We build special assembly stations for other factories, and about forty a year need a pneumatic pick and place unit with its own control box. It takes two workpieces at a time out of nests, draws them back and later returns them.

1. Two stations lie side by side, 204 mm apart, their axes level and 247 mm above our table. Each head reaches 200 mm at 500 mm/s, and moves, grips and lets go by itself.
2. Each workpiece is an airtight hollow body of up to 0.5 kg and 250 ml. It opens through a bore of 16 to 34 mm, at least 50 mm deep, in a flat face at least 50 mm across. Its outside may not be touched. Its angle about the bore does not matter. The nests carry it until it is gripped and once it is freed.
3. Grip within 1.5 s, release within 0.5 s.
4. Four M10 screws come up through our table on a 182 x 60 mm rectangle, long side along the stroke. Its centreline lies 65 mm to one side of the middle between the stations.
5. The workpiece faces stand 230 to 245 mm ahead of the front screws, depending on the station. A fitter sets this by hand. Resetting may swing the heads no more than 0.3 mm sideways at full reach.
6. Limits: actuator unit 550 x 380 x 400 mm with heads back; box 500 x 400 x 280 mm over knobs and plugs; 30 kg together.
7. We supply dry air at 6 bar through 8 mm tubes, 24 V DC, ten outputs and eight inputs. Used air leaves by tube. We need signals for home, full reach and grip on each head.
8. On a stop, or loss of air or 24 V, the drives lose pressure and gripped pieces stay held for a minute.
9. The box keeps out dust. Pressures can be read with it shut.
10. Drives must be interchangeable between makers. Cost matters moderately: a middle-priced product.

# The design

**What the workpiece allows**

The outside is forbidden, so the grip must use the bore or the face around it.

| Choice | Option | Result |
|---|---|---|
| Grip | expanding mandrel | must more than double its diameter, from 16 to 34 mm; rejected |
| | vacuum inside the body, sealed on its face | one head suits every bore; chosen |
| Drive | one cylinder with a crossbar | the heads cannot move separately; rejected |
| | two small round cylinders, 10 mm rods | (12/10)⁴ = 2.1 times the droop of a 12 mm rod; rejected |
| | two ISO 15552 cylinders, bore 32, 12 mm rods | interchangeable; chosen |
| Setting | two M8 screws in 9 mm slots, 160 mm apart | 1 mm of play swings the noses about 2 mm; rejected |
| | key, groove and screw | chosen |

The sealing disc has a 36 mm bore. At -0.7 bar it holds 1,018 mm² x 0.07 N/mm² = 71 N. The workpiece weighs 4.9 N, and I estimate 27 N in the end cushion, still to be tested. A 15 mm nose reaches 45 mm past the disc, which leaves 5 mm in the shallowest bore.

**How much a plain rod can carry**

Each cylinder pushes with 804 mm² x 0.6 N/mm² = 482 N, or 434 N less a tenth for friction. Starting 1.3 kg to 0.5 m/s within 20 mm takes only 8 N. Side load therefore decides the size, not thrust.

At full stroke the rod's shoulder stands 208 mm out of the cover. The head assembly, 0.5 kg, acts at 252 mm, and the workpiece at about 335 mm, if its centre lies 40 mm past its face. That equals (4.9 x 252 + 4.9 x 335) / 208 = 14 N across the rod end. The cylinder is ordered for 20 N. A steel head would bring 25 N, so heads and noses are aluminium. No outer guide is needed. The rod can turn, which the brief permits; the hanging tube keeps the port downward.

**Carrying the thrust to an offset foot**

Both cylinders bolt through 10 mm flanges to one frame plate, 308 x 92 x 8 mm, with a window for tubes. Each axis lies 44.5 mm inboard of an upright. The weakest section, beside the window and through a manifold screw hole, sees 482 x 44.5 / 341 mm³ = 63 MPa, against a yield of 235 MPa. Only a blocked head brings this load, so it hardly cycles.

Two uprights stand on a cross member, and two 10 mm legs carry that to the sole. The legs are centred on the table's screws, 65 mm off the middle. The far cylinder alone therefore twists the foot with 482 N x 0.167 m = 80 N m.

**Setting without losing alignment**

The sole slides 20 mm on a 12 mm key pressed into the foot plate. An h9 key may be 0.043 mm narrower than 12 mm. A P9 keyway can leave such a key 0.025 mm loose, and a groove of fixed width, up to 12.05 mm, would swing the noses 2 x 329 x 0.093 / 113 = 0.54 mm in all. Both are therefore milled to their own key: the keyway 0.02 to 0.06 mm narrower, for a press fit, and the groove 0.01 to 0.05 mm wider. On 113 mm of straight flank this gives at most 0.15 mm each way at the noses in the forward setting. Foot plate, key and sole then stay together. A thumb wheel turns an M12 screw in the pedestal's web, 1.75 mm a turn. The gap between a tongue and the foot block shows the setting.

Two M8 screws, open from above, clamp the sole on bare steel. At 20 N m each gives about 12.5 kN, and with friction of 0.15 holds 1.9 kN. At 160 mm apart they resist about 300 N m of yaw against 80, and 3.8 kN of slip against 964 N. Tipping adds about 964 x 238 / 172 = 1.3 kN to the front screw, in the forward setting, well under its preload.

**Air and signals**

Bought units fill the box: a soft-start and dump valve, regulator, two 5/2 valves, two ejectors with check valves, and gauges for drive and gripper air. Two rods at 500 mm/s need 48 l/min of compressed volume, or 340 l/min of free air, so the mains are 8 x 6 mm tube.

The stop and the guard's switch, wired in series, each cut the dump valve, and the drives vent back through the regulator. This is ordered non-relieving, still with reverse flow, since a relief bleed would have no tube; a lower setting therefore acts only once the cylinders have used some air. Gripper air has its own inlet and stays on. Four cylinder coils, four ejector coils and the dump coil use nine outputs. Four reed switches and two vacuum switches use six inputs.

Six 6 mm tubes unplug at one coupling and climb behind a leg; a free bow takes up the setting travel. The manifold block has a separate gallery for each head. Each head tube is clipped twice, then hangs in a 295 mm free loop.

**Making forty a year**

No piece needs its own mould or die. Tabs locate the web, legs and cross member for welding. The faces that set alignment are milled afterwards, so weld distortion is cut away.

| Pieces | Material | Process |
|---|---|---|
| Sole, web, tongue, legs, cross member, uprights | S235 | laser, weld; sole and upright seats milled; paint; the sole's slide face and groove bare |
| Foot plate | S235 | laser, mill, paint; slide face bare |
| Frame plate | S235 | laser, mill, zinc |
| Flanges; foot block | S235 | mill; zinc; paint |
| Setting screw | 11SMnPb30 | turn, zinc |
| Thumb wheel, heads, noses | 6061-T6 | turn, drill |
| Manifold block, distributor | 6061-T6 | mill; distributor anodised |
| Sealing discs | natural rubber | cut from sheet |
| Shell, two end walls, door | DC01, 1.5 mm | laser, fold, powder coat; shell and walls welded |
| Mounting plate | DX51D, 2.5 mm | laser |
| Gasket; legend cards | foam; ABS | cut from sheet |

A spare distributor is tied to the far barrel and not piped. No need calls for it.

**Assembly and service**

The foot block and key go on the foot plate, then the pedestal, clamps and setting screw. The frame plate is dowelled to the uprights. Cylinders with flanges follow, then the heads. The pneumatics are built on the mounting plate and lowered into the box before the door is hung. Tubes and leads come last. A cylinder comes off with its flange by two M8 screws, once its head, tubes and leads are off.

**Check against the brief**

| Need | Verdict |
|---|---|
| 1 Pitch, height, reach | Met: 204, 247 and 200 mm nominal; heads work separately |
| 1 Speed | To be tested |
| 2 Workpiece | Payload met: 14 N on a 20 N rod; a 50 mm face leaves 7 mm of seal all round; entry into a 16 mm bore to be tested |
| 3 Times | To be tested; estimates 1.2 s and 0.25 s |
| 4 Table screws | Met: four M10 threads on 182 x 60 mm, 65 mm off the middle |
| 5 Setting | Range met: 228 to 248 mm for 230 to 245. With the groove milled to its own key, at most 0.05 mm of play at the nose tips, 329 mm ahead of the key's middle, gives 2 x 329 x 0.05 / 113 = 0.29 mm of swing in all, against 0.3. Not shown: 0.01 mm of roll across the 150 mm sole adds 238 x 0.01 / 150 = 0.016 mm, so the slide faces need a flatness tolerance and the groove less play |
| 6 Size | Met: about 470 x 336 x 363 mm of 550 x 380 x 400; box about 451 x 349 x 251 mm of 500 x 400 x 280, without the station's signal plug, which may stand 90 mm out |
| 6 Mass | Met by budget: 26.8 kg of 30; to be weighed |
| 7 Supply and signals | Met: nine of ten outputs, six of eight inputs; valves, dump and ejectors exhaust by tube, and the non-relieving regulator has no bleed |
| 8 Stop | Drives vent on a stop or loss of 24 V; venting on loss of air and one minute of holding to be tested. The dump valve obeys only its coil, so a supply shut off unvented leaves the drives charged; the station's shut-off valve must therefore vent the line it closes, and a pressure switch, which notices only a fall, must cut that coil when the supply sinks. Neither is in the model yet |
| 9 Gauges | Met: both on the door |
| 9 Dust | To be tested: the door is cut only for the lock, two gauges and one regulator, which close their holes; a hole for a second regulator would leave 36.5 mm open. The lip sinks 2 mm into the gasket, and the heads of the four M8 wall screws cover their 8.5 mm holes. Bulkheads, coupling and sockets cover theirs in the walls, but seals under them are not drawn and must be added |
| 10 Interchangeable drives | Met: ISO 15552 |
| 10 Cost | Not costed; parts and work must be priced before release |

**Weak spots still open**

- A 16 mm bore leaves 0.5 mm round the nose. Rod bending alone takes about 0.2 mm at the tip, and bush play and fit-up take more. The nose's 1.5 mm chamfer must lead it in. These errors, the nest's and the resetting swing must first be summed against 0.5 mm; if they exceed it, the nose must be slimmer.
- The flanges have no dowels. The spigots' clearance in the frame plate lets each axis move by about 0.3 mm, and the screw holes by 0.5 mm inward, so the axes are set with a gauge.
- In a 34 mm bore the nose does not centre the workpiece; the nest must.
- A head can push with 434 N, so the station must guard its path. The guard's switch is wired in series with the stop, in the two cores that feed only the dump valve's coil, so that opening the guard vents the drives. No unit runs in a station before that switch is fitted. How fast the drives vent, against the guard's distance, and what safety level the station needs are still to be settled with the buyer.

design.py (build123d, millimetres) builds the pieces and their assembly, and ends with product, the parts list, where each made piece names the folder of its shop programs. Its other words: bodies: what moves as one, the first standing still; joins: how the copies of a body hold; joints: a tree, each at 0 in the pose drawn; after: joints that move first; holds_by: the pair that keeps a setting, or hand, or load; stops: copies that meet at the end of a range; couples: gears, screws, belts and cables; cables: drawn only; order: each copy with the way it comes from, and how far; show: about six seconds of the product at work; stands: false if it is held, hung or bolted down; mounted: what a wall, door or bench holds; slings: cloth or cord fast to two bodies; in_place: wound, tied or threaded where it sits; yearly: how many are made in a year; spec: the ratings, loads, sizes and flows of such a product; drives: what moves each axis; tools: tool points with their payload; tolerances: datums, sizes and fits that matter, by piece. Part 1 of 3:

FILE: design.py
"""Pneumatic pick and place unit: two cylinders with vacuum heads on a pedestal, a manifold block between them, and the control box."""
import math
from collections import namedtuple

from build123d import *


X, Y, Z = Vector(1, 0, 0), Vector(0, 1, 0), Vector(0, 0, 1)
BOTH = (-1, 1)
ON_BASE = (Align.CENTER, Align.CENTER, Align.MIN)

# Threads: diameter, pitch. G18 and G14 are the ISO 228 pipe threads G1/8 and G1/4.
# Stoppers of air passages are set with thread sealant; the other screws of cylinders, heads, manifold block and frame with medium thread lock.
M4, M5, M6, M8, M10, M12 = (4, 0.7), (5, 0.8), (6, 1), (8, 1.25), (10, 1.5), (12, 1.75)
M10_FINE, M12_FINE, M14_FINE, M16_FINE, M22_FINE, M36_FINE = (10, 1.25), (12, 1), (14, 1), (16, 1.5), (22, 1.5), (36, 1.5)
G18, G14 = (9.73, 0.907), (13.16, 1.337)

# A hole: mouth, direction, diameter, depth at full diameter, and kind (drill, flat, ream, sink or tap).
Drilled = namedtuple("Drilled", "at along d depth kind thread thread_depth", defaults=("drill", None, 0))


def tapped(at, along, thread, thread_depth, depth=None):
    return Drilled(at, along, round(thread[0] - thread[1], 1), depth or thread_depth + 2 * thread[1], "tap", thread, thread_depth)


def oring_groove(r, root, z, width):
    return [(r, z), (root, z), (root, z + width), (r, z + width)]


# ---------------------------------------------------------------- axes
MID_Y, CYLINDER_PITCH, AXIS_Z = 492, 204, 247
AXIS_Y = [MID_Y + s * CYLINDER_PITCH / 2 for s in BOTH]  # near, far
STROKE, SETTING_TRAVEL = 200, 20

# ---------------------------------------------------------------- cylinders: bought, ISO 15552, bore 32
BORE, TUBE_D, SQUARE, LOBE, LOBE_R, BOLT_SQUARE = 32, 37, 45, 12, 5, 32.5
BOLT_XY = [(a * BOLT_SQUARE / 2, b * BOLT_SQUARE / 2) for a in BOTH for b in BOTH]
COVER_L, BOSS_D, FRONT_BOSS_L, REAR_BOSS_L = 27, 30, 18, 4
SPIGOT_L, PISTON_L, POCKET_D, POCKET_Z = 5, 30, 17, -17  # seals, bush, magnet, cushions and buffers are left out
BARREL_L = STROKE + PISTON_L + 2 * SPIGOT_L
FLANGE_X = 395
FRONT_X = FLANGE_X - COVER_L
REAR_X = FRONT_X - BARREL_L
PISTON_X = REAR_X + SPIGOT_L + PISTON_L / 2  # the joint between the piston's halves
SLOT_X, SLOT_W, SLOT_MOUTH, SLOT_FLOOR, SLOT_LIP = 7.5, 6.5, 5.3, 17.5, 1.2  # the usual T-slot, for drop-in switches 5 wide
SWITCH_Z, SWITCH_L, SWITCH_W, SWITCH_H = 5, 31, 5, 6.2
LEAD_D, PLUG_L, NEAR_PLUG = 2.6, 24, Vector(199, 347, 225)
FAR_PLUG = Vector(215, 621, 254.5)
# A second switch reports each rod at full stroke: the far one in a slot, the near one under a clip on the barrel's inboard side
SWITCH_CLIP_L, SPLITTERS_AT, SPLITTER_W, SPLITTER_T = 12, [(335, 425, 205), (335, 618.5, 205)], 13, 7
PORT_AT, NEEDLE_AT = (4.5, -SQUARE / 2, -14), (-6.5, -SQUARE / 2, -8)
BOLT_HEAD_D, BOLT_SOCKET, BOLT_SOCKET_L, NEEDLE_D = 9, 6.1, 3, 6
COVER_HOLES = [*[tapped((x, y, -COVER_L), Z, M6, 16) for x, y in BOLT_XY], tapped(PORT_AT, Y, G18, 7.5), Drilled(PORT_AT, Y, 5, 19)]
FRONT_END, REAR_END = -COVER_L - FRONT_BOSS_L, -COVER_L - REAR_BOSS_L
ROD_D, ROD_BORE, ROD_THREAD_L, ROD_FLATS = 11.96, 12, 22, 10  # ISO 15552 rod end: M10 x 1.25, 26 from the cover
ROD_SHOULDER = FLANGE_X + 26 - PISTON_X
ROD_FLAT_Z, ROD_FLAT_L = ROD_SHOULDER - 4, 6
ROD = [(BORE / 2 - 0.04, -PISTON_L / 2), (BORE / 2 - 0.04, PISTON_L / 2), (ROD_D / 2, PISTON_L / 2), (ROD_D / 2, ROD_SHOULDER - 0.5), (ROD_D / 2 - 0.5, ROD_SHOULDER),
       (5, ROD_SHOULDER), (5, ROD_SHOULDER + ROD_THREAD_L - 1), (4, ROD_SHOULDER + ROD_THREAD_L)]
THROTTLE_Z, THROTTLE_ARM = 10.5, 27

# ---------------------------------------------------------------- heads
HEAD_X, HEAD_D, HEAD_L, DISC_D, DISC_T = 428, 56, 74, 59, 6
NOSE_D, NOSE_L, NOSE_VENT_Z, NOSE_SCREW_Z = 15, 51, 37, 54
NOSE_SHANK_L, NOSE_SEAT_L, NOSE_RING_Z = 35, 27, -32  # the nose seals inboard of its set screw
SEAL_BORE, SEAL_LEAD_L, SEAL_LEAD_ANGLE = 12, 2, 20  # the O-ring's bore, and its lead-in to ISO 3601-2
SEAT_DEPTH = NOSE_SEAT_L + 1
SEAL_LEAD = [(SEAL_BORE / 2 + SEAL_LEAD_L * math.tan(math.radians(SEAL_LEAD_ANGLE)), HEAD_L - SEAT_DEPTH), (SEAL_BORE / 2, HEAD_L - SEAT_DEPTH - SEAL_LEAD_L)]
HEAD_PORT, HEAD_WAY_X, HEAD_CROSS_Z = (HEAD_D / 2 - 2, 0, 63), 14.5, 30  # the port looks down, ahead of the cross member; its hanging tube keeps it so
DISC_BORE, NOSE_COLLAR_D, NOSE_COLLAR_T = 36, 20, 2.5  # the collar lies below the disc's face; 0.7 bar on the disc's bore hold 71 N, against 27 N in the cushion
HEAD = [(HEAD_D / 2 - 1, 0), (HEAD_D / 2, 1), (HEAD_D / 2, HEAD_L - 0.5), (HEAD_D / 2 - 0.5, HEAD_L)]
HEAD_AXIAL_HOLES = [tapped((0, 0, 0), Z, M10_FINE, 17.5), Drilled((0, 0, HEAD_L), -Z, SEAL_BORE, NOSE_SHANK_L + 2, "ream"),
                    Drilled((0, 0, HEAD_L), -Z, 14, SEAT_DEPTH, "ream"),
                    Drilled((0, 0, HEAD_L), -Z, 5, HEAD_L - HEAD_CROSS_Z + 2), Drilled((0, 0, HEAD_L), -Z, 15.2, 0, "sink")]
HEAD_HOLES = [Drilled((HEAD_D / 2, 0, HEAD_PORT[2]), -X, 16, HEAD_D / 2 - HEAD_PORT[0], "flat"), tapped(HEAD_PORT, -X, G18, 6.5, 8),
              Drilled(HEAD_PORT, -X, 4, HEAD_PORT[0] - HEAD_WAY_X + 1), Drilled((HEAD_WAY_X, 0, HEAD_L), -Z, 5, HEAD_L - HEAD_CROSS_Z + 2),
              tapped((HEAD_D / 2, 0, HEAD_CROSS_Z), -X, M6, 5.6, 7.2), Drilled((HEAD_D / 2, 0, HEAD_CROSS_Z), -X, 4, HEAD_D / 2),  # from the port to disc and nose
              Drilled((-HEAD_D / 2, 0, NOSE_SCREW_Z), X, 12, 6, "flat"), tapped((-HEAD_D / 2, 0, NOSE_SCREW_Z), X, M8, HEAD_D / 2 - 1.5)]
NOSE = [(5.3, -NOSE_SHANK_L), (5.97, 0.7 - NOSE_SHANK_L), *oring_groove(5.97, 4.8, NOSE_RING_Z - 1, 2), (5.97, -NOSE_SEAT_L), (6.97, 1 - NOSE_SEAT_L),
        *oring_groove(6.97, 6, NOSE_SCREW_Z - HEAD_L - 4.2, 8.4), (6.97, 0),
        (NOSE_COLLAR_D / 2, 0), (NOSE_COLLAR_D / 2, NOSE_COLLAR_T), (NOSE_D / 2, NOSE_COLLAR_T), (NOSE_D / 2, NOSE_L - 1.5), (NOSE_D / 2 - 1.5, NOSE_L)]
NOSE_HOLES = [Drilled((0, 0, -NOSE_SHANK_L), Z, 6.5, NOSE_SHANK_L + NOSE_VENT_Z + 2), Drilled((-NOSE_D / 2, 0, NOSE_VENT_Z), X, 3.5, NOSE_D + 1)]

# ---------------------------------------------------------------- flanges and frame plate
FLANGE_W, FLANGE_H, FLANGE_T, FLANGE_CORNER, FLANGE_SCREW_V, FLANGE_LEAD = 48, 92, 10, 3, 35.5, 0.5
FLANGE_HOLES = [*[Drilled((x, y, FLANGE_T), -Z, d, depth, kind) for d, depth, kind in ((6.6, FLANGE_T + 1, "drill"), (11, 6.4, "flat")) for x, y in BOLT_XY],
                *[Drilled((0, s * FLANGE_SCREW_V, FLANGE_T), -Z, 9, FLANGE_T + 1) for s in BOTH],
                *[Drilled((a * 15, s * FLANGE_SCREW_V, FLANGE_T), -Z, 6.6, FLANGE_T + 1) for a in BOTH for s in BOTH]]
FRAME_X, FRAME_W, FRAME_H, FRAME_T = FLANGE_X + FLANGE_T, 308, 92, 8
WINDOW_W, WINDOW_H, STEP_W, FRAME_SCREW_V, UPRIGHT_T = 164, 48, 144, 30, 15
FRAME_SCREW_U = (FRAME_W - UPRIGHT_T) / 2
DOWEL_D, DOWEL_L, DOWEL_OUT, DOWEL_SEAT, DOWEL_SLOT = 6, 16, 4.5, 6, 2  # a dowel in each upright; the frame plate has a blind hole and a blind slot

# ---------------------------------------------------------------- manifold block: one gallery for each head
BLOCK_AT = Vector(406, MID_Y, 286)
BLOCK_W, BLOCK_L, BLOCK_H, BLOCK_PORT_Y, INLET_Y, LONG_FITTING_L = 30, 90, 29, 33, (0, 16), 28
LIP_X, LIP_H, BLOCK_SCREW_Y, BLOCK_SCREW_Z = FRAME_X + FRAME_T - BLOCK_AT.X, 14, 28, -7
GALLERY_Z, GALLERY_D = BLOCK_H / 2, 6
TOP_PORTS = [(0, s * BLOCK_PORT_Y, BLOCK_H) for s in BOTH]
BLOCK_INLETS = [((-BLOCK_W / 2, y, GALLERY_Z), -X) for y in INLET_Y]
END_PLUGS = [((0, s * BLOCK_L / 2, GALLERY_Z), Y * s) for s in BOTH]
TEST_PLUGS = [((0, 0, BLOCK_H), Z), *[((-BLOCK_W / 2, s * BLOCK_PORT_Y, GALLERY_Z), -X) for s in BOTH]]
BLOCK_HOLES = [
    *[tapped(at, -out, G18, 6.5, 8) for at, out in BLOCK_INLETS + END_PLUGS + TEST_PLUGS],
    *[Drilled(at, -out, GALLERY_D, abs(at[1] - y) + 3) for (at, out), y in zip(END_PLUGS, INLET_Y)],
    *[Drilled(at, -out, 5, GALLERY_Z) for at, out in BLOCK_INLETS + TEST_PLUGS],
    *[tapped(at, -Z, M5, 5, GALLERY_Z) for at in TOP_PORTS],
    *[Drilled((BLOCK_W / 2, s * BLOCK_SCREW_Y, BLOCK_SCREW_Z), -X, 5.5, 10) for s in BOTH],
]

# ---------------------------------------------------------------- distributor: a spare, stowed on the far barrel and not piped
DISTRIBUTOR_AT = Vector(196, AXIS_Y[1], AXIS_Z + TUBE_D / 2)
DISTRIBUTOR_L, DISTRIBUTOR_W, DISTRIBUTOR_H, DISTRIBUTOR_LEVELS = 33, 20.6, 40, (11.5, 28.5)
DISTRIBUTOR_HOLES = [*[tapped((s * DISTRIBUTOR_L / 2, 0, z), X * -s, G18, 7) for z in DISTRIBUTOR_LEVELS for s in BOTH],
                     *[Drilled((-DISTRIBUTOR_L / 2, 0, z), X, 4.2, DISTRIBUTOR_L - 7) for z in DISTRIBUTOR_LEVELS],
                     *[tapped((0, -DISTRIBUTOR_W / 2, z), Y, G18, 6.5, 9) for z in DISTRIBUTOR_LEVELS],
                     tapped((0, DISTRIBUTOR_W / 2, DISTRIBUTOR_LEVELS[0]), -Y, G18, 6.5, 9), tapped((0, 0, DISTRIBUTOR_H), -Z, G18, 6.5, 9)]
SHORT_FITTING_L, TAIL_R, TAIL_LEAN, MARKER_AT, MARKER_L = 5, 18, 64, 3, 16
ELBOW_Z, ELBOW_ARM, SMALL_FITTING_L, FITTING_L, RING_L = 19, 22, 13, 14, 2.5
SUPPLY_ELBOW_Z, SUPPLY_ELBOW_ARM, SUPPLY_FITTING_L = 22, 24, 16

# ---------------------------------------------------------------- foot and pedestal
FOOT_X, FOOT_Y, FOOT_L, FOOT_W, FOOT_T = 272, 427, 202, 150, 9
FOOT_BLOCK_L, FOOT_BLOCK_W, FOOT_BLOCK_H, FOOT_WALL, FOOT_GAP, FOOT_GAP_R = 44, 164, 41, 12, 94, 8.5
FOOT_SCREWS = [(x, s * 61) for x in (12, 32) for s in BOTH]
TOE_L, TOE_W, FOOT_WINDOW = 245, 88, (148, 41, 70, 40)  # a toe under the sole's front lug, and two windows (x, y and sizes) under the sole
HOST_BOLTS = [(x, s * 30) for x in (26, 208) for s in BOTH]  # M10, screwed in from under the host's table and short of the slide face
SETTING_Z, WHEEL_D, WHEEL_L, HUB_D, HUB_L = 32, 40, 12, 20, 10
SOLE_X, SOLE_L, SOLE_W, SOLE_T = 357, 117, FOOT_W, 9
SOLE_TOP = FOOT_T + SOLE_T
# The sole's groove runs on a DIN 6885 key pressed into the foot plate. Keyway and groove are milled to their own key, which h9 lets be 0.043 narrower.
# The groove's play is 0.03 and at most 0.05, which on 113 of flank is 0.29 in all at the extended noses
KEY_X, KEY_L, KEY_W, KEY_H, KEY_SEAT, KEY_PLAY, GROOVE_H = 444, 125, 12, 8, 5, 0.03, 3.3
KEYWAY_W = KEY_W - 0.04  # a press fit on its own key
CLAMP_X, CLAMP_Y, CLAMP_WASHER_T, LUG_X, LUG_L, LUG_W = (342, 502), 17, 3, 310, 205, 72
TAB_L, TAB_H, TAB_PLAY, LEG_TAB_X, WEB_TAB_Y = 20, 6, 0.2, 434, -52  # tabs set the plates to each other for welding
WEB_T, WEB_H, LEG_T, LEG_SPAN, LEG_END_X = 12, 30, 10, 146, 466
TONGUE_L, TONGUE_T, TONGUE_H, TONGUE_Y, TONGUE_Z = 40, 8, 10, 492, 38  # the gap between its tip and the foot block shows the setting
CROSS_X, CROSS_W, CROSS_Z, CROSS_T = FRAME_X + FRAME_T, 62, 165, 15
CROSS_TOP = CROSS_Z + CROSS_T
UPRIGHT_H, UPRIGHT_TOP_W = 115, 20
TUBE_WAY, CLIP_AT = (444, 444, 42, 44), (468, 570)
# Each head's tube is clipped to the frame plate and to the cross member's front edge, this far outboard of its cylinder's axis
UPPER_CLIP_Y, LOWER_CLIP_Y, CLIP_ARM, CLIP_R, CLIP_T, CLIP_W = 32, 20, 10, 4.2, 2.4, 10
FOOT_PLATE_HOLES = [Drilled((x, y, 0), Z, d, depth, kind) for x, y in FOOT_SCREWS for d, depth, kind in ((9, FOOT_T + 1, "drill"), (18.3, 0, "sink"))]
FOOT_PLATE_THREADS = [*[tapped((x - FOOT_X, CLAMP_Y, FOOT_T), -Z, M8, FOOT_T + 3) for x in CLAMP_X], *[tapped((x, y, FOOT_T), -Z, M10, FOOT_T + 3.5) for x, y in HOST_BOLTS]]
FOOT_BLOCK_HOLES = [*[tapped((x, y, 0), Z, M8, 15) for x, y in FOOT_SCREWS], Drilled((0, 0, SETTING_Z - FOOT_T), X, 12.5, FOOT_WALL + 1)]
WEB_HOLES = [tapped((0, SETTING_Z - SOLE_TOP, 0), Z, M12, WEB_T + 4)]  # cut from behind, over the sole's short end
UPRIGHT_HOLES = [*[tapped((0, AXIS_Z - CROSS_TOP + s * FRAME_SCREW_V, UPRIGHT_T / 2), X, M8, 15) for s in BOTH],
                 *[Drilled((0, AXIS_Z - CROSS_TOP, UPRIGHT_T / 2), X, d, depth, kind) for d, depth, kind in ((DOWEL_D, DOWEL_L - DOWEL_OUT, "ream"), (DOWEL_D + 0.8, 0, "sink"))]]
CROSS_HOLES = [tapped((CLIP_AT[0] - CROSS_X, CLIP_AT[1] - MID_Y, CROSS_T), -Z, M6, CROSS_T + 2.5),
               *[tapped((CROSS_W, s * (CYLINDER_PITCH / 2 + LOWER_CLIP_Y - CLIP_ARM), CROSS_T / 2), -X, M4, 6) for s in BOTH]]
FRAME_HOLES = [*[Drilled((a * FRAME_SCREW_U, s * FRAME_SCREW_V, FRAME_T), -Z, 9, FRAME_T + 1) for a in BOTH for s in BOTH],
               *[tapped((a * CYLINDER_PITCH / 2, s * FLANGE_SCREW_V, FRAME_T), -Z, M8, FRAME_T + 3) for a in BOTH for s in BOTH],
               *[tapped((s * BLOCK_SCREW_Y, BLOCK_AT.Z + BLOCK_SCREW_Z - AXIS_Z, FRAME_T), -Z, M5, FRAME_T + 2) for s in BOTH],
               *[tapped((s * (CYLINDER_PITCH / 2 + UPPER_CLIP_Y - CLIP_ARM), 0, FRAME_T), -Z, M4, 4.8, 6) for s in BOTH]]
FRAME_DOWEL_HOLE = [Drilled((-FRAME_SCREW_U, 0, FRAME_T), -Z, d, depth, kind) for d, depth, kind in ((DOWEL_D, DOWEL_SEAT, "ream"), (DOWEL_D + 0.8, 0, "sink"))]
SETTING_L, SETTING_THREAD_L, CLIP_GROOVE_Z = 119, 42, -1.35  # from the foot's end face
SETTING_SCREW = [(5.2, -5), (5.96, -4.2), *oring_groove(5.96, 4.5, CLIP_GROOVE_Z, 1.15), (5.96, SETTING_L - SETTING_THREAD_L - 0.5), (6, SETTING_L - SETTING_THREAD_L),
                 (6, SETTING_L - 1.3), (4.7, SETTING_L)]  # shank and thread, M12 6g, pass through the thumb wheel
WHEEL_PIN_Z = 5
SETTING_SCREW_HOLES = [Drilled((-6, 0, FOOT_WALL + WHEEL_PIN_Z), X, 4, 14, "ream")]
THUMB_WHEEL = [(HUB_D / 2 - 0.5, 0), (HUB_D / 2, 0.5), (HUB_D / 2, HUB_L), (WHEEL_D / 2 - 1, HUB_L), (WHEEL_D / 2, HUB_L + 1),
               (WHEEL_D / 2, HUB_L + WHEEL_L - 1), (WHEEL_D / 2 - 1, HUB_L + WHEEL_L)]
THUMB_WHEEL_HOLES = [Drilled((0, 0, 0), Z, 12, HUB_L + WHEEL_L + 3, "ream"), Drilled((-HUB_D / 2, 0, WHEEL_PIN_Z), X, 4, HUB_D + 2, "ream")]

# ---------------------------------------------------------------- control box
BOX_L, BOX_W, BOX_H, SHEET, BEND_R = 400, 300, 180, 1.5, 1.5
KNEE = SHEET + BEND_R
RIM, LIP_TOP, GASKET_W, GASKET_T = 18, 196.5, 10, 6
DOOR_TOP, DOOR_H, DOOR_L, DOOR_W = 202, 20, BOX_L - 2, BOX_W - 2
HINGE_X, HINGE_Y, HINGE_Z, HINGE_L, KNUCKLE_L, NOTCH_H, DOOR_SWING = (78, 322), -1.5, 186, 28, 20, 8, 130
# A check rope, taut at the full swing, keeps the door's edge from levering on the shell
ROPE_Y, ROPE_WALL_Z, ROPE_DOOR_X, ROPE_BIGHT_X, ROPE_D, EYE_T = 260, 130, 120, 230, 2, 2.4
NOTCH_L, CORNER_GAP = HINGE_L + 1, 0.2
GAUGE_X, REGULATOR_X, CIRCUIT_Y, LOCK_AT = 228, 328, (100, 200), (200, 250)
GAUGE_HOLE, REGULATOR_HOLE, LOCK_HOLE, LOCK_FLATS, PORT_HOLE = 50.5, 36.5, 22.3, 20.2, 14.3
CAM_TOP, CAM_T = BOX_H - SHEET - DOOR_TOP, 3
PORTS = [(y, z) for z in (43, 104) for y in (51, 97, 143)]  # drive air, the valves' two exhausts; the dump's exhaust, gripper air, the ejectors' exhaust
PORT_NOSE, PORT_INSIDE = 15, 22
HOLDER_L, HOLDER_W, HOLDER_T, CARD_L, CARD_W, CARD_T = 52, 18, 4, 48, 14, 1
DOOR_LABELS = [*[(191, y) for y in CIRCUIT_Y], (361, CIRCUIT_Y[0])]  # two gauges and the regulator
WALL_LABELS = [(54, 124), (97, 143), (140, 124), (44, 76), (97, 76), (150, 76), (56, 20), (138, 20)]
SOCKETS_AT, SOCKET_HOLE = ((337, 125), (290, 125)), 16.3  # for the reed switches and for the host: x and z on the far wall
COUPLING_AT, COUPLING_W, COUPLING_H, COUPLING_PITCH, COUPLING_SCREW_Z = (210, 77), 28, 42, 13, 29  # the six working lines unplug here
COUPLING_IN, COUPLING_FLANGE, COUPLING_FACE, COUPLING_OUT = 20, 8, 6, 34
WALL_BOLT_HOLE, WALL_BOLTS = 8.5, [(x, y) for x in (26, BOX_L - 26) for y in (26, BOX_W - 26)]  # M8, reached past rim and mounting plate
PLATE_L, PLATE_W, PLATE_T, PLATE_Z, STANDOFF_D, CLINCH_HOLE = 350, 250, 2.5, 12, 8.7, 5.4
PLATE_TOP = PLATE_Z + PLATE_T
STANDOFFS = [(x, y) for x in (40, BOX_L - 40) for y in (35, BOX_W - 35)]

# The bought units on the mounting plate
RAIL_Y, RAIL_L, RAIL_W, RAIL_H, RAIL_FOOT_T, RAIL_GALLERY_Y = 120, 86, 66, 36, 4, 23
SUPPLY_RAIL_X, VALVE_X, VALVE_L, VALVE_W, VALVE_H, WORK_Z = 170, (20, 42), 120, 18, 27, (27, 10)
EJECTOR_RAIL_X, EJECTOR_X, EJECTOR_W, EJECTOR_H, FEED_X, VALVE_SCREW_Y = 276, (70, 46), 22, 55, 14, 18
SUPPLY_RAIL_HOLES, EJECTOR_RAIL_HOLES = [[tapped((x, s * VALVE_SCREW_Y, RAIL_H), -Z, M4, 10) for x in stations for s in BOTH] for stations in (VALVE_X, EJECTOR_X)]
FILTER_X, FILTER_Z, FILTER_L, FILTER_H, BOWL_X = 305, PORTS[0][1] - PLATE_TOP, 56, 48, -80
STRIP_X, STRIP_Y, STRIP_L, STRIP_W, STRIP_H, WIRE_Z = 288, 250, 100, 22, 26, 18
STUB_L, CABLE_PLUG_Z, CABLE_PLUG_L = 11, 2, 38
SUPPLY_RAIL_FIXINGS, EJECTOR_RAIL_FIXINGS = [[(x, s * (RAIL_W / 2 + 7)) for s in BOTH] for x in (58, 30)]
FILTER_FIXINGS, STRIP_FIXINGS = [(-35, -20), (35, 16)], [(s * (STRIP_L / 2 + 7), 0) for s in BOTH]
PLATE_UNITS = [(SUPPLY_RAIL_X, RAIL_Y), (EJECTOR_RAIL_X, RAIL_Y), (FILTER_X, PORTS[0][0]), (STRIP_X, STRIP_Y)]
FOOT_FIXINGS = [(x + a, y + b) for (x, y), fixings in zip(PLATE_UNITS, (SUPPLY_RAIL_FIXINGS, EJECTOR_RAIL_FIXINGS, FILTER_FIXINGS, STRIP_FIXINGS)) for a, b in fixings]

# Their ports and M12 connectors: mouth and outward direction. Mains are G1/4, the other ports G1/8
SUPPLY_RAIL_MAINS = [((RAIL_L - FEED_X, 0, RAIL_H), Z), *[((0, s * RAIL_GALLERY_Y, RAIL_H / 2), -X) for s in BOTH]]
WORK_PORTS = [((x, RAIL_W / 2, z), Y) for x in VALVE_X for z in WORK_Z]
EJECTOR_RAIL_MAINS = [((FEED_X, s * RAIL_GALLERY_Y, RAIL_H), Z) for s in BOTH]
EJECTOR_PORTS = [*[((x, RAIL_W / 2, WORK_Z[0]), Y) for x in EJECTOR_X], ((FEED_X, 0, RAIL_H), Z)]
FILTER_MAINS = [((BOWL_X, 0, FILTER_Z), -X), ((FILTER_L / 2, 0, FILTER_Z), X), ((-FEED_X, 0, FILTER_H), Z)]
SUPPLY_RAIL_STUB, EJECTOR_RAIL_STUB, FILTER_STUB = ((RAIL_L - FEED_X, RAIL_W / 2, WIRE_Z), Y), ((FEED_X, RAIL_W / 2, WIRE_Z), Y), ((FEED_X, 0, FILTER_H), Z)
REGULATOR_Z, GAUGE_Z = -34, -46
REGULATOR_MAINS, REGULATOR_PORTS = [((0, s * 20, REGULATOR_Z), Y * s) for s in BOTH], [((-20, 0, REGULATOR_Z), -X)]

# ---------------------------------------------------------------- loom
# The lines between box and actuators lie in two rows; a lane is a line's x where it climbs behind the near pedestal plate
LANES, LEAD_LANE, ROW_PITCH, UNDER_Z, RISER_Y, ON_TOP_Z = (442.5, 452.2, 458.7), 447.5, 6.5, (161.5, 153.5), (442, 450), CROSS_TOP + 3.3
LOOM_Y = FOOT_Y - LEG_SPAN / 2 + LEG_T + 3.3
BOW_Y, BOW_END_X = 386, 365  # a free bow behind the box takes up the setting travel
TIE_X, TIE_Z, TIE_W, TIE_HOLE = LANES[0] - 3.5, 126, 4.8, 10
TUBE_BEND, MAIN_BEND, LEAD_BEND = 19, 25, 8
LOOP_Z, LOOP_W = 54, 44  # each head's free loop is 295 long, of which the full stroke takes 240


# ================================================================ features
def half_section(points, inner=()):
    """The sketch of a turned piece: (radius, z) along the outside, closed by the axis or by an inner profile."""
    with BuildSketch(Plane.XZ) as sketch:
        with BuildLine():
            Polyline(*points, *(inner or [(0, points[-1][1]), (0, points[0][1])]), close=True)
        make_face()
    return sketch.sketch


def barrel_of(d, start, end, along=Z, at=(0, 0, 0), mode=Mode.ADD):
    """A round feature, from start to end along a direction."""
    with Locations(Plane(Vector(at) + along * start, z_dir=along)):
        Cylinder(d / 2, end - start, align=ON_BASE, mode=mode)


def block_of(xs, ys, zs, mode=Mode.ADD):
    with Locations((xs[0], ys[0], zs[0])):
        Box(xs[1] - xs[0], ys[1] - ys[0], zs[1] - zs[0], align=Align.MIN, mode=mode)


def hexagon_of(flats, start, end, mode=Mode.ADD, turn=30):
    with BuildSketch(Plane.XY.offset(start)) as sketch:
        RegularPolygon(flats / 2, 6, major_radius=False, rotation=turn)
    extrude(sketch.sketch, end - start, mode=mode)


def cut_holes(holes):
    for hole in holes:
        if hole.depth:
            barrel_of(hole.d, 0, hole.depth, hole.along, hole.at, Mode.SUBTRACT)
        if hole.kind in ("drill", "tap", "sink"):
            with Locations(Plane(Vector(hole.at) + hole.along * hole.depth, z_dir=hole.along)):
                Cone(hole.d / 2, 0, hole.d * (0.5 if hole.kind == "sink" else 0.3), align=ON_BASE, mode=Mode.SUBTRACT)
        if hole.thread:
            barrel_of(hole.thread[0], 0, hole.thread_depth, hole.along, hole.at, Mode.SUBTRACT)


def folded(plane, *middle):
    """The section of bent sheet round a middle line."""
    with BuildSketch(plane) as sketch:
        with BuildLine():
            FilletPolyline(*middle, radius=BEND_R + SHEET / 2)
        trace(line_width=SHEET)
    return sketch.sketch


def turned(profile, holes=()):
    with BuildPart() as piece:
        revolve(half_section(profile), Axis.Z)
        cut_holes(holes)
    return piece.part


# ================================================================ cylinders
def lobed_section(root_r, crest_r, slots=False):
    """A tube with four bolt lobes, filled flat on the port side."""
    half, flank = SQUARE / 2, SQUARE / 2 - LOBE
    with BuildSketch() as sketch:
        Circle(TUBE_D / 2)
        with GridLocations(SQUARE - LOBE, SQUARE - LOBE, 2, 2):
            Rectangle(LOBE, LOBE)
        with Locations((0, LOBE / 2 - half)):
            Rectangle(SQUARE - LOBE, LOBE)
        for distance, radius in ((math.hypot(half, half), LOBE_R), (math.hypot(half, flank), crest_r), (TUBE_D / 2, root_r)):
            fillet([v for v in sketch.vertices() if abs(math.hypot(v.X, v.Y) - distance) < 0.01 and min(abs(v.X), abs(v.Y)) > 1], radius)
        if slots:
            with Locations(*[(s * SLOT_X, -SLOT_FLOOR) for s in BOTH]):
                RectangleRounded(SLOT_W, half - SLOT_LIP - SLOT_FLOOR, 0.4, align=(Align.CENTER, Align.MAX), mode=Mode.SUBTRACT)
                Rectangle(SLOT_MOUTH, LOBE, align=(Align.CENTER, Align.MAX), mode=Mode.SUBTRACT)
            with GridLocations(30, SQUARE, 2, 2):
                Circle(0.8, mode=Mode.SUBTRACT)
            Circle(BORE / 2, mode=Mode.SUBTRACT)
    return sketch.sketch


def make_barrel():
    with BuildPart() as barrel:
        extrude(lobed_section(1, 3, slots=True), BARREL_L)
    return barrel.part


def cover(end, rod_bore=0):
    """An end cover with the heads of its four sleeve bolts and of its captive cushion screw."""
    with BuildPart() as piece:
        extrude(lobed_section(3, 2), -COVER_L)
        barrel_of(BORE, 0, SPIGOT_L)
        revolve(half_section([(BOSS_D / 2 - 0.8, end), (BOSS_D / 2 - 0.04, end + 0.8), (BOSS_D / 2 - 0.04, -COVER_L)]), Axis.Z)  # 30 d11
        barrel_of(POCKET_D, POCKET_Z, SPIGOT_L, mode=Mode.SUBTRACT)
        if rod_bore:
            barrel_of(rod_bore, end, POCKET_Z, mode=Mode.SUBTRACT)
        with BuildSketch(Plane.XY.offset(-COVER_L)), Locations(*BOLT_XY):
            Circle(BOLT_HEAD_D / 2 + 0.3)
            Circle(BOLT_HEAD_D / 2, mode=Mode.SUBTRACT)
            RegularPolygon(BOLT_SOCKET / 2, 6, major_radius=False)
        extrude(amount=BOLT_SOCKET_L, mode=Mode.SUBTRACT)
        barrel_of(NEEDLE_D + 0.8, 0, 1, Y, NEEDLE_AT, Mode.SUBTRACT)
        with Locations(NEEDLE_AT):
            Box(1, 4, NEEDLE_D, mode=Mode.SUBTRACT)
        cut_holes(COVER_HOLES)
    return piece.part


def make_front_cover():
    return cover(FRONT_END, ROD_BORE)


def make_rear_cover():
    return cover(REAR_END)


def make_piston_rod():
    with BuildPart() as rod:
        revolve(half_section(ROD), Axis.Z)
        with Locations(*[(s * (ROD_FLATS / 2 + 1), 0, ROD_FLAT_Z) for s in BOTH]):
            Box(2, ROD_D, ROD_FLAT_L, mode=Mode.SUBTRACT)
    return rod.part


def make_head():
    with BuildPart() as head:
        revolve(half_section(HEAD), Axis.Z)
        cut_holes(HEAD_AXIAL_HOLES + HEAD_HOLES)
        revolve(half_section(SEAL_LEAD), Axis.Z, mode=Mode.SUBTRACT)
    return head.part


def make_nose():
    return turned(NOSE, NOSE_HOLES)


def make_sealing_disc():
    return make_ring(DISC_BORE, DISC_D, DISC_T)


# ================================================================ frame, pedestal and foot
def make_flange():
    with BuildPart() as flange:
        Box(FLANGE_W, FLANGE_H, FLANGE_T, align=ON_BASE)
        chamfer(flange.edges().filter_by(Axis.Z), FLANGE_CORNER)
        barrel_of(BOSS_D, 0, FLANGE_T, mode=Mode.SUBTRACT)
        chamfer(flange.edges().filter_by(GeomType.CIRCLE).sort_by(Axis.Z)[0], FLANGE_LEAD)
        cut_holes(FLANGE_HOLES)
    return flange.part


def frame_outline():
    with BuildSketch() as sketch:
        RectangleRounded(FRAME_W, FRAME_H, 1.5)
        RectangleRounded(WINDOW_W, WINDOW_H, 4, mode=Mode.SUBTRACT)
        SlotCenterToCenter(CYLINDER_PITCH, BOSS_D + 0.6, mode=Mode.SUBTRACT)  # its ends take the cylinders' spigots
        with Locations((0, BLOCK_AT.Z - AXIS_Z)):
            Rectangle(STEP_W, FRAME_H, align=(Align.CENTER, Align.MIN), mode=Mode.SUBTRACT)
    return sketch.sketch


def dowel_slot():
    with BuildSketch(Plane.XY.offset(FRAME_T)) as sketch, Locations((FRAME_SCREW_U, 0)):
        SlotCenterToCenter(DOWEL_SLOT, DOWEL_D + 0.04)
    return sketch.sketch


def foot_outline():
    with BuildSketch() as sketch:
        RectangleRounded(FOOT_L, FOOT_W, 1.5, align=(Align.MIN, Align.CENTER))
        Rectangle(TOE_L, TOE_W, align=(Align.MIN, Align.CENTER))
        fillet([v for v in sketch.vertices() if abs(abs(v.Y) - TOE_W / 2) < 0.01 and v.X > 1], 5)
        with Locations(*[(FOOT_WINDOW[0], s * FOOT_WINDOW[1]) for s in BOTH]):
            RectangleRounded(*FOOT_WINDOW[2:], 8, mode=Mode.SUBTRACT)
    return sketch.sketch


def keyway():
    with BuildSketch(Plane.XY.offset(FOOT_T)) as sketch, Locations((KEY_X - FOOT_X, 0)):
        SlotOverall(KEY_L + 0.2, KEYWAY_W)
    return sketch.sketch


def sole_outline():
    with BuildSketch() as sketch:
        RectangleRounded(SOLE_L, SOLE_W, 1.5, align=(Align.MIN, Align.CENTER))
        with Locations((LUG_X - SOLE_X, 0)):
            Rectangle(LUG_L, LUG_W, align=(Align.MIN, Align.CENTER))
        fillet([v for v in sketch.vertices() if abs(abs(v.Y) - LUG_W / 2) < 0.01], 5)
        with Locations(*[(x - SOLE_X - SETTING_TRAVEL / 2, CLAMP_Y) for x in CLAMP_X]):
            SlotOverall(SETTING_TRAVEL + M8[0], 9, mode=Mode.SUBTRACT)
        with Locations(*[(LEG_TAB_X - SOLE_X, s * LEG_SPAN / 2) for s in BOTH]):
            Rectangle(TAB_L + TAB_PLAY, 2 * LEG_T, mode=Mode.SUBTRACT)
        with Locations((0, WEB_TAB_Y)):
            Rectangle(2 * WEB_T, TAB_L + TAB_PLAY, mode=Mode.SUBTRACT)
    return sketch.sketch


def guide_groove():
    """Open at the sole's front end."""
    start, end = KEY_X - KEY_L / 2 - SETTING_TRAVEL - 2, LUG_X + LUG_L + KEY_W
    with BuildSketch() as sketch, Locations(((start + end) / 2 - SOLE_X, 0)):
        SlotOverall(end - start, KEY_W + KEY_PLAY)
    return sketch.sketch


def web_outline():
    with BuildSketch() as sketch:
        Rectangle(LEG_SPAN, WEB_H, align=(Align.CENTER, Align.MIN))
        with Locations((WEB_TAB_Y, 0)):
            Rectangle(TAB_L, 2 * TAB_H)
    return sketch.sketch


def tongue_outline():
    with BuildSketch() as sketch:
        Rectangle(TONGUE_L, TONGUE_H, align=(Align.MAX, Align.MIN))
    return sketch.sketch


def leg_outline():
    base, height = LEG_END_X - SOLE_X - WEB_T, CROSS_Z - SOLE_TOP
    with BuildSketch() as sketch:
        Polygon((-base, 0), (0, 0), (0, height), (CROSS_X - LEG_END_X, height), align=None)
        with Locations(*[(LEG_TAB_X - LEG_END_X, y) for y in (0, height)]):
            Rectangle(TAB_L, 2 * TAB_H)
        with Locations((TIE_X - TIE_HOLE / 2 - LEG_END_X, TIE_Z - SOLE_TOP)):
            RectangleRounded(TIE_HOLE, TIE_HOLE, 2, mode=Mode.SUBTRACT)
    return sketch.sketch


def cross_outline():
    with BuildSketch() as sketch:
        Rectangle(CROSS_W, FRAME_W, align=(Align.MIN, Align.CENTER))
        with Locations((TUBE_WAY[0] - CROSS_X, TUBE_WAY[1] - MID_Y)):
            RectangleRounded(*TUBE_WAY[2:], 5, mode=Mode.SUBTRACT)
        with Locations(*[(LEG_TAB_X - CROSS_X, FOOT_Y - MID_Y + s * (LEG_SPAN - LEG_T) / 2) for s in BOTH]):
            Rectangle(TAB_L + TAB_PLAY, LEG_T + 3 * TAB_PLAY, mode=Mode.SUBTRACT)
    return sketch.sketch


def upright_outline(stock=0):
    with BuildSketch() as sketch:
        Polygon((-stock, 0), (CROSS_W, 0), (UPRIGHT_TOP_W, UPRIGHT_H), (-stock, UPRIGHT_H), align=None)
    return sketch.sketch


def plate(outline, thickness, holes=(), pocket=None, depth=0):
    with BuildPart() as piece:
        extrude(outline, thickness)
        if pocket:
            extrude(pocket, depth, mode=Mode.SUBTRACT)
        cut_holes(holes)
    return piece.part


def make_frame_plate():
    return plate(frame_outline(), FRAME_T, FRAME_HOLES + FRAME_DOWEL_HOLE, dowel_slot(), -DOWEL_SEAT)


def make_foot_plate():
    return plate(foot_outline(), FOOT_T, FOOT_PLATE_HOLES + FOOT_PLATE_THREADS, keyway(), -KEY_SEAT)


def make_sole():
    return plate(sole_outline(), SOLE_T, pocket=guide_groove(), depth=GROOVE_H)


def make_web():
    return plate(web_outline(), WEB_T, WEB_HOLES)


def make_tongue():
    return plate(tongue_outline(), TONGUE_T)


def make_pedestal_plate():
    return plate(leg_outline(), LEG_T)


def make_cross_member():
    return plate(cross_outline(), CROSS_T, CROSS_HOLES)


def make_upright():
    return plate(upright_outline(), UPRIGHT_T, UPRIGHT_HOLES)


def foot_block_outline():
    with BuildSketch() as sketch:
        RectangleRounded(FOOT_BLOCK_L, FOOT_BLOCK_W, 1.5, align=(Align.MIN, Align.CENTER))
        with Locations((FOOT_WALL, 0)):
            RectangleRounded(2 * FOOT_BLOCK_L, FOOT_GAP, FOOT_GAP_R, align=(Align.MIN, Align.CENTER), mode=Mode.SUBTRACT)
    return sketch.sketch


def make_foot_block():
    return plate(foot_block_outline(), FOOT_BLOCK_H, FOOT_BLOCK_HOLES)


def make_setting_screw():
    return turned(SETTING_SCREW, SETTING_SCREW_HOLES)


def make_thumb_wheel():
    return turned(THUMB_WHEEL, THUMB_WHEEL_HOLES)


# ================================================================ manifold block and distributor
def make_manifold_block():
    with BuildPart() as block:
        with BuildSketch(Plane.XZ):
            Polygon((-BLOCK_W / 2, 0), (LIP_X, 0), (LIP_X, -LIP_H), (BLOCK_W / 2, -LIP_H), (BLOCK_W / 2, BLOCK_H), (-BLOCK_W / 2, BLOCK_H), align=None)
        extrude(amount=BLOCK_L / 2, both=True)
        cut_holes(BLOCK_HOLES)
    return block.part


def make_distributor():
    with BuildPart() as distributor:
        Box(DISTRIBUTOR_L, DISTRIBUTOR_W, DISTRIBUTOR_H, align=ON_BASE)
        chamfer(distributor.edges().filter_by(Axis.Z), 1.5)
        cut_holes(DISTRIBUTOR_HOLES)
    return distributor.part


# ================================================================ control box
MIDDLE = SHEET / 2
RIM_LINE = [(MIDDLE, BOX_H - MIDDLE), (RIM - MIDDLE, BOX_H - MIDDLE), (RIM - MIDDLE, LIP_TOP)]  # flange and sealing lip


def mitre(lip_start):
    """What a wall's rim loses at a corner: along the wall, and inward from it."""
    return [(-1, KNEE), (KNEE, KNEE), (RIM - KNEE, RIM - KNEE), (lip_start, RIM - KNEE), (lip_start, RIM + 1), (-1, RIM + 1)]


def far_wall_cutouts():
    """For the tube coupling and the two sockets; the sketch's y is the height above the box's back."""
    with BuildSketch() as sketch:
        with Locations(COUPLING_AT):
            RectangleRounded(COUPLING_W + 0.6, COUPLING_H + 0.6, 2)
            with GridLocations(0, 2 * COUPLING_SCREW_Z, 1, 2):
                Circle(4.5 / 2)
        with Locations(*SOCKETS_AT):
            Circle(SOCKET_HOLE / 2)
    return sketch.sketch


def make_shell():
    with BuildPart() as shell:
        extrude(folded(Plane.YZ, *RIM_LINE[::-1], (MIDDLE, MIDDLE), (BOX_W - MIDDLE, MIDDLE), *[(BOX_W - y, z) for y, z in RIM_LINE]), BOX_L, dir=X)
        with BuildSketch(Plane((BOX_L / 2, BOX_W / 2, BOX_H - KNEE))):
            Polygon(*[(x - BOX_L / 2, y - BOX_W / 2) for x, y in mitre(RIM - SHEET)], align=None)
            mirror(about=Plane.YZ)
            mirror(about=Plane.XZ)
        extrude(amount=DOOR_H + KNEE, mode=Mode.SUBTRACT)
        for places, d in ((STANDOFFS, STANDOFF_D), (WALL_BOLTS, WALL_BOLT_HOLE)):
            for x, y in places:
                barrel_of(d, 0, SHEET, Z, (x, y, 0), Mode.SUBTRACT)
        extrude(Plane.XZ.offset(-BOX_W) * far_wall_cutouts(), SHEET, mode=Mode.SUBTRACT)
    return shell.part


def short_wall(ports):
    half = BOX_W / 2
    with BuildPart() as wall:
        extrude(folded(Plane.XZ, (MIDDLE, BOX_H / 2), *RIM_LINE), half - KNEE, dir=Y, both=True)
        with BuildSketch(Plane.XY.offset(BOX_H - KNEE)):
            Polygon(*[(x, y - half) for y, x in mitre(RIM)][::-1], align=None)
            mirror(about=Plane.XZ)
        extrude(amount=DOOR_H + KNEE, mode=Mode.SUBTRACT)
        with BuildSketch(Plane.YZ) as panel:
            with Locations((0, SHEET)):
                Rectangle(BOX_W - 2 * SHEET, BOX_H - KNEE - SHEET, align=(Align.CENTER, Align.MIN))
            fillet(panel.vertices().group_by(Axis.Y)[0], BEND_R)
        extrude(amount=SHEET)
        for y, z in ports:
            barrel_of(PORT_HOLE, 0, SHEET, X, (0, y - half, z), Mode.SUBTRACT)
    return wall.part


def make_port_wall():
    return short_wall(PORTS)


def make_end_wall():
    return short_wall([])


def door_cutouts():
    """Gauge, regulator and lock holes, about the door's middle."""
    with BuildSketch() as sketch:
        with Locations((LOCK_AT[0] - BOX_L / 2, LOCK_AT[1] - BOX_W / 2)):
            Circle(LOCK_HOLE / 2)
            Rectangle(LOCK_FLATS, 2 * LOCK_HOLE, mode=Mode.INTERSECT)
        for x, y, d in (*[(GAUGE_X, y, GAUGE_HOLE) for y in CIRCUIT_Y], (REGULATOR_X, CIRCUIT_Y[0], REGULATOR_HOLE)):
            with Locations((x - BOX_L / 2, y - BOX_W / 2)):
                Circle(d / 2)
    return sketch.sketch


def make_door():
    a, b = DOOR_L / 2, DOOR_W / 2
    with BuildPart() as door:
        for plane, way, half, reach in ((Plane.YZ, X, b - MIDDLE, a), (Plane.XZ, Y, a - MIDDLE, b)):
            extrude(folded(plane, (-half, -DOOR_H), (-half, -MIDDLE), (half, -MIDDLE), (half, -DOOR_H)), reach - KNEE, dir=way, both=True)
        with BuildSketch(Plane.XY.offset(-DOOR_H)):  # the skirts run on to close the corners
            with GridLocations(0, DOOR_W - SHEET, 1, 2):
                Rectangle(DOOR_L, SHEET)
            with GridLocations(DOOR_L - SHEET, 0, 2, 1):
                Rectangle(SHEET, DOOR_W - 2 * (SHEET + CORNER_GAP))
        extrude(amount=DOOR_H - KNEE)
        extrude(door_cutouts(), -SHEET, mode=Mode.SUBTRACT)
        with Locations(*[(x - BOX_L / 2, -b, -DOOR_H) for x in HINGE_X]):
            Box(NOTCH_L, 2 * KNEE, NOTCH_H, align=ON_BASE, mode=Mode.SUBTRACT)
    return door.part


def make_door_gasket():
    length, width = BOX_L - 2 * RIM + SHEET, BOX_W - 2 * RIM + SHEET
    with BuildPart() as gasket:
        with BuildSketch():
            RectangleRounded(length + GASKET_W, width + GASKET_W, 6)
            RectangleRounded(length - GASKET_W, width - GASKET_W, 2, mode=Mode.SUBTRACT)
        extrude(amount=GASKET_T)
    return gasket.part


def make_mounting_plate():
    with BuildPart() as piece:
        with BuildSketch():
            RectangleRounded(PLATE_L, PLATE_W, 5)
            for places, d in ((STANDOFFS, 7), (FOOT_FIXINGS, CLINCH_HOLE), (WALL_BOLTS, 18)):
                with Locations(*[(x - BOX_L / 2, y - BOX_W / 2) for x, y in places]):
                    Circle(d / 2, mode=Mode.SUBTRACT)
        extrude(amount=PLATE_T)
    return piece.part


def make_legend_card():
    with BuildPart() as card:
        with BuildSketch():
            RectangleRounded(CARD_L, CARD_W, 1)
        extrude(amount=CARD_T)
    return card.part


# ================================================================ bought parts
def make_ring(bore, outside, length):
    with BuildPart() as ring:
        barrel_of(outside, 0, length)
        barrel_of(bore, 0, length, mode=Mode.SUBTRACT)
    return ring.part


def make_oring(bore, cord):
    with BuildPart() as ring:
        Torus((bore + cord) / 2, cord / 2)
    return ring.part


def make_guide_key():
    with BuildPart() as key:
        with BuildSketch():
            SlotOverall(KEY_L, KEY_W)
        extrude(amount=KEY_H)
        chamfer(key.edges().filter_by(Plane.XY), 0.4)
    return key.part


def make_pin(d, length):
    return turned([(0.4 * d, 0), (d / 2, 0.1 * d), (d / 2, length - 0.1 * d), (0.4 * d, length)])


def make_clip(bore, outside, thickness, gap):
    with BuildPart() as clip:
        with BuildSketch():
            Circle(outside / 2)
            Circle(bore / 2, mode=Mode.SUBTRACT)
            Rectangle(outside, gap, align=(Align.MIN, Align.CENTER), mode=Mode.SUBTRACT)
        extrude(amount=thickness)
    return clip.part


def screw(d, length, head, key, top):
    with BuildPart() as piece:
        revolve(half_section([(d / 2 - 0.6, -length), (d / 2, 0.6 - length), *head]), Axis.Z)
        hexagon_of(key, top - 0.6 * key, top, Mode.SUBTRACT)
    return piece.part


def make_cap_screw(d, length):
    head, key = {4: (7, 3), 5: (8.5, 4), 6: (10, 5), 8: (13, 6)}[d]
    return screw(d, length, [(d / 2, 0), (head / 2, 0), (head / 2, 0.9 * d), (0.45 * head, d)], key, d)


def make_countersunk_screw():
    return screw(8, 20, [(4, -4.96), (8.96, 0)], 5, 0)


def make_button_screw(length=8):
    return screw(6, length, [(3, 0), (5.25, 0), (5.25, 0.5), (4.75, 1.3), (3.7, 2.4), (2.4, 3.3)], 4, 3.3)


def make_set_screw(d, length):
    return screw(d, length, [(d / 2, 0)], d / 2, 0)


def make_nut(d, flats, height):
    with BuildPart() as nut:
        hexagon_of(flats, 0, height)
        revolve(half_section([(0.49 * flats, 0), (0.6 * flats, 0.25 * height), (0.6 * flats, 0.75 * height), (0.49 * flats, height)], [(d / 2, height), (d / 2, 0)]),
                Axis.Z, mode=Mode.INTERSECT)
    return nut.part


def make_clinch_nut():
    return turned([(CLINCH_HOLE / 2, -0.9), (CLINCH_HOLE / 2, 0), (3.95, 0), (3.95, 2)], [Drilled((0, 0, -1), Z, 4, 4)])


def make_port_plug():
    with BuildPart() as plug:
        revolve(half_section([(G18[0] / 2, -5), (G18[0] / 2, 0), (7, 0), (7, 2.4), (6.4, 3)]), Axis.Z)
        hexagon_of(5, -1, 3, Mode.SUBTRACT)
    return plug.part


def stud(thread, flats):
    """The threaded end and hexagon of a push-in fitting."""
    barrel_of(thread[0], -stud_length(thread), 0)
    hexagon_of(flats, 0, 3 if thread == M5 else 5)


def stud_length(thread):
    return {M5: 3.5, G18: 5, G14: 6.5}[thread]


def make_fitting(thread, flats, length):
    """A straight fitting with a seat for its release ring."""
    with BuildPart() as fitting:
        stud(thread, flats)
        barrel_of(flats - 0.2, 0, length)
        barrel_of(thread[0] / 2, -6, length, mode=Mode.SUBTRACT)
        barrel_of(6, length - 8.5, length, mode=Mode.SUBTRACT)
        barrel_of(8, length - 2, length, mode=Mode.SUBTRACT)
    return fitting.part


def make_whole_fitting(thread, flats, length, tube):
    """A straight fitting in one piece with its release ring."""
    with BuildPart() as fitting:
        stud(thread, flats)
        barrel_of(flats - 0.2, 0, length - RING_L)
        barrel_of(tube + 2, 0, length)
        barrel_of(tube + 5.6, length - 1.2, length)
        barrel_of(tube - 1, -stud_length(thread), length, mode=Mode.SUBTRACT)
        barrel_of(tube, length - 1.5 * tube, length, mode=Mode.SUBTRACT)
    return fitting.part


def make_elbow(thread, flats, height, arm, female=False, tube=6):
    """A swivel elbow; its tube socket points along +x."""
    r = tube / 2 + 1.8
    with BuildPart() as elbow:
        if female:
            hexagon_of(flats, 0, 9)
        else:
            stud(thread, flats)
        revolve(half_section([(r, 2), (r, height + r - 1.4), (r - 1.4, height + r)]), Axis.Z)
        barrel_of(2 * r + 1, -2, arm, X, (0, 0, height))
        barrel_of(thread[0] / 2, -7, height + 1, mode=Mode.SUBTRACT)
        barrel_of(tube, 0, arm, X, (0, 0, height), Mode.SUBTRACT)
        barrel_of(tube + 2, arm - 2, arm, X, (0, 0, height), Mode.SUBTRACT)
        if female:
            barrel_of(thread[0], 0, 8, mode=Mode.SUBTRACT)
    return elbow.part


def make_release_ring(tube=6):
    with BuildPart() as ring:
        revolve(half_section([(tube / 2 + 1, -2), (tube / 2 + 1, 0), (tube / 2 + 2.8, 0), (tube / 2 + 2.8, RING_L - 0.5), (tube / 2 + 2.3, RING_L)],
                             [(tube / 2, RING_L), (tube / 2, -2)]), Axis.Z)
    return ring.part


def make_throttle_stem(knob):
    with BuildPart() as stem:
        barrel_of(G18[0], -stud_length(G18), 0)
        barrel_of(13.5, 0, 4)
        barrel_of(9, 4, 17)
        hexagon_of(11, 17, 21)
        barrel_of(5, 21, 27 if knob else 23.5)
        if knob:
            hexagon_of(7, 21, 23)
            barrel_of(8, 27, 32)
        else:
            block_of((-3, 3), (-0.5, 0.5), (22, 24), Mode.SUBTRACT)
        barrel_of(4.5, -6, THROTTLE_Z + 3, mode=Mode.SUBTRACT)
        barrel_of(4, 0, 6, X, (0, 0, THROTTLE_Z), Mode.SUBTRACT)
    return stem.part

def make_throttle_banjo():
    with BuildPart() as banjo:
        barrel_of(14, 4, 17)
        barrel_of(12, 0, THROTTLE_ARM - RING_L, X, (0, 0, THROTTLE_Z))
        barrel_of(9, 4, 17, mode=Mode.SUBTRACT)
        barrel_of(6, 0, THROTTLE_ARM, X, (0, 0, THROTTLE_Z), Mode.SUBTRACT)
        barrel_of(8, THROTTLE_ARM - RING_L - 2, THROTTLE_ARM, X, (0, 0, THROTTLE_Z), Mode.SUBTRACT)
    return banjo.part


def make_reed_switch():
    with BuildPart() as switch:
        with BuildSketch():
            RectangleRounded(SWITCH_W, SWITCH_H, 0.8, align=(Align.CENTER, Align.MAX))
        extrude(amount=SWITCH_L)
        barrel_of(3, 0, 0.8, Y, (0, -SWITCH_H, SWITCH_L - 8), Mode.SUBTRACT)  # its clamp screw
    return switch.part


def make_switch_clip():
    """It grips a lobe of the barrel and holds the switch on the tube."""
    with BuildPart() as clip:
        with BuildSketch():
            with Locations((-SWITCH_W, 14)):
                RectangleRounded(30, 12.5, 1, align=Align.MIN)
            Circle(TUBE_D / 2 + 0.8, mode=Mode.SUBTRACT)
            with Locations((SQUARE / 2, SQUARE / 2)):
                Rectangle(LOBE, LOBE, align=Align.MAX, mode=Mode.SUBTRACT)
            Rectangle(SWITCH_W, TUBE_D + 2 * SWITCH_H, mode=Mode.SUBTRACT)
        extrude(amount=SWITCH_CLIP_L)
    return clip.part


def make_lead_splitter():
    with BuildPart() as splitter:
        with BuildSketch():
            SlotOverall(SPLITTER_W, SPLITTER_T)
        extrude(amount=PLUG_L)
        chamfer(splitter.edges().filter_by(Plane.XY), 1)
    return splitter.part


def make_switch_plug():
    return turned([(2.2, 0), (3.5, 4), (3.5, PLUG_L - 4), (2.2, PLUG_L)])


def make_bent_tail():
    with BuildPart() as tail:
        with BuildLine(Plane.XZ):
            Line((0, -8), (0, 0))
            bend = JernArc((0, 0), (0, 1), TAIL_R, -TAIL_LEAN)
            Line(bend @ 1, bend @ 1 + (bend % 1) * 26)
        with BuildSketch(Plane.XY.offset(-8)):
            Circle(3)
            Circle(2, mode=Mode.SUBTRACT)
        sweep()
    return tail.part


def make_tube_marker(tube, length):
    with BuildPart() as marker:
        with BuildSketch():
            Rectangle(tube / 2 + 1.2, 4.6, align=(Align.MIN, Align.CENTER))
        extrude(amount=length)
        for start in (0, length - 1.5):
            barrel_of(tube + 1, start, start + 1.5)
        barrel_of(tube, 0, length, mode=Mode.SUBTRACT)
    return marker.part


def make_cable_tie():
    """Round the barrel and the hexagon of the distributor's upper elbow."""
    corner, top = SQUARE / 2 - LOBE_R, TUBE_D / 2 + DISTRIBUTOR_LEVELS[1] + 7.5 - LOBE_R
    with BuildPart() as tie:
        for grow, mode in ((LOBE_R + 1.1, Mode.ADD), (LOBE_R, Mode.SUBTRACT)):
            with BuildSketch(Plane.YZ):
                Polygon((-corner, -corner), (corner, -corner), (corner, corner), (2, top), (-2, top), (-corner, corner), align=None)
                offset(amount=grow)
            extrude(amount=3.6, mode=mode)
        block_of((-1, 4.6), (-SQUARE / 2 - 4.5, -SQUARE / 2 - 0.5), (-corner, 5 - corner))
    return tie.part


def make_loom_tie():
    """Through the pedestal plate, round its front edge and round both rows of tubes."""
    length, width = LEG_END_X - TIE_X, LEG_T + 2 * ROW_PITCH
    with BuildPart() as tie:
        with BuildSketch(), Locations((length / 2, width / 2)):
            RectangleRounded(length + 2.4, width + 2.4, 1.2)
            Rectangle(length, width, mode=Mode.SUBTRACT)
        extrude(amount=TIE_W / 2, both=True)
        block_of((length + 0.6, length + 6), (width - 8, width - 1), (-4, 4))
    return tie.part


def make_head_tube_clip():
    """A P-clip; its screw stands at the origin, and the tube runs along y."""
    with BuildPart() as clip:
        block_of((-4.5, CLIP_ARM), (-CLIP_W / 2, CLIP_W / 2), (0, CLIP_T))
        barrel_of(2 * CLIP_R, -CLIP_W / 2, CLIP_W / 2, Y, (CLIP_ARM, 0, CLIP_R))
        barrel_of(6, -CLIP_W / 2, CLIP_W / 2, Y, (CLIP_ARM, 0, CLIP_R), Mode.SUBTRACT)
        barrel_of(4.5, 0, CLIP_T, mode=Mode.SUBTRACT)
    return clip.part


def make_tube_clip():
    with BuildPart() as clip:
        block_of((-24.5, 6.5), (-6, 6), (0, 2))
        block_of((-24.5, -5.2), (-6, 6), (0, 8))
        block_of((-22.5, -6.2), (-6, 6), (0, 6.6), Mode.SUBTRACT)
        barrel_of(6.6, 0, 2, mode=Mode.SUBTRACT)
    return clip.part


def make_bulkhead():
    with BuildPart() as union:
        barrel_of(M14_FINE[0], -PORT_INSIDE, PORT_NOSE)
        hexagon_of(17, 0, 6)
        barrel_of(6, -PORT_INSIDE, PORT_NOSE, mode=Mode.SUBTRACT)
        barrel_of(8, 2, PORT_NOSE, mode=Mode.SUBTRACT)
        barrel_of(8, -PORT_INSIDE, 12 - PORT_INSIDE, mode=Mode.SUBTRACT)
        barrel_of(10, PORT_NOSE - 2, PORT_NOSE, mode=Mode.SUBTRACT)
    return union.part


def make_legend_holder():
    with BuildPart() as holder:
        with BuildSketch():
            RectangleRounded(HOLDER_L, HOLDER_W, 2.5)
        extrude(amount=HOLDER_T)
        chamfer(holder.edges().group_by(Axis.Z)[-1], 0.6)
        with BuildSketch(Plane.XY.offset(HOLDER_T)):
            RectangleRounded(CARD_L + 0.5, CARD_W + 0.5, 1)
        extrude(amount=-CARD_T, mode=Mode.SUBTRACT)
    return holder.part


def make_hinge_leaf():
    foot = BOX_H - HINGE_Z
    with BuildPart() as leaf:
        with BuildSketch(Plane.YZ):
            Circle(3)
            Polygon((0, -2.8), (5, -2.8), (5, foot), (14, foot), (14, foot + 3), (8, 0), (0, 0), align=None)
            Circle(1.55, mode=Mode.SUBTRACT)
        extrude(amount=KNUCKLE_L / 2, both=True)
    return leaf.part


def make_hinge_fork():
    skirt = (BOX_W - DOOR_W) / 2 + SHEET - HINGE_Y
    with BuildPart() as fork:
        with BuildSketch(Plane.YZ):
            Circle(3)
            Polygon((0, 0), (skirt + 3, 0), (skirt + 3, 12), (skirt, 12), (skirt, 2.8), (0, 2.8), align=None)
            Circle(1.5, mode=Mode.SUBTRACT)
        extrude(amount=HINGE_L / 2, both=True)
        Box(KNUCKLE_L + 0.4, 20, 9, mode=Mode.SUBTRACT)
    return fork.part


def make_weld_stud():
    return turned([(3, 0), (3, 9.4), (2.4, 10)])
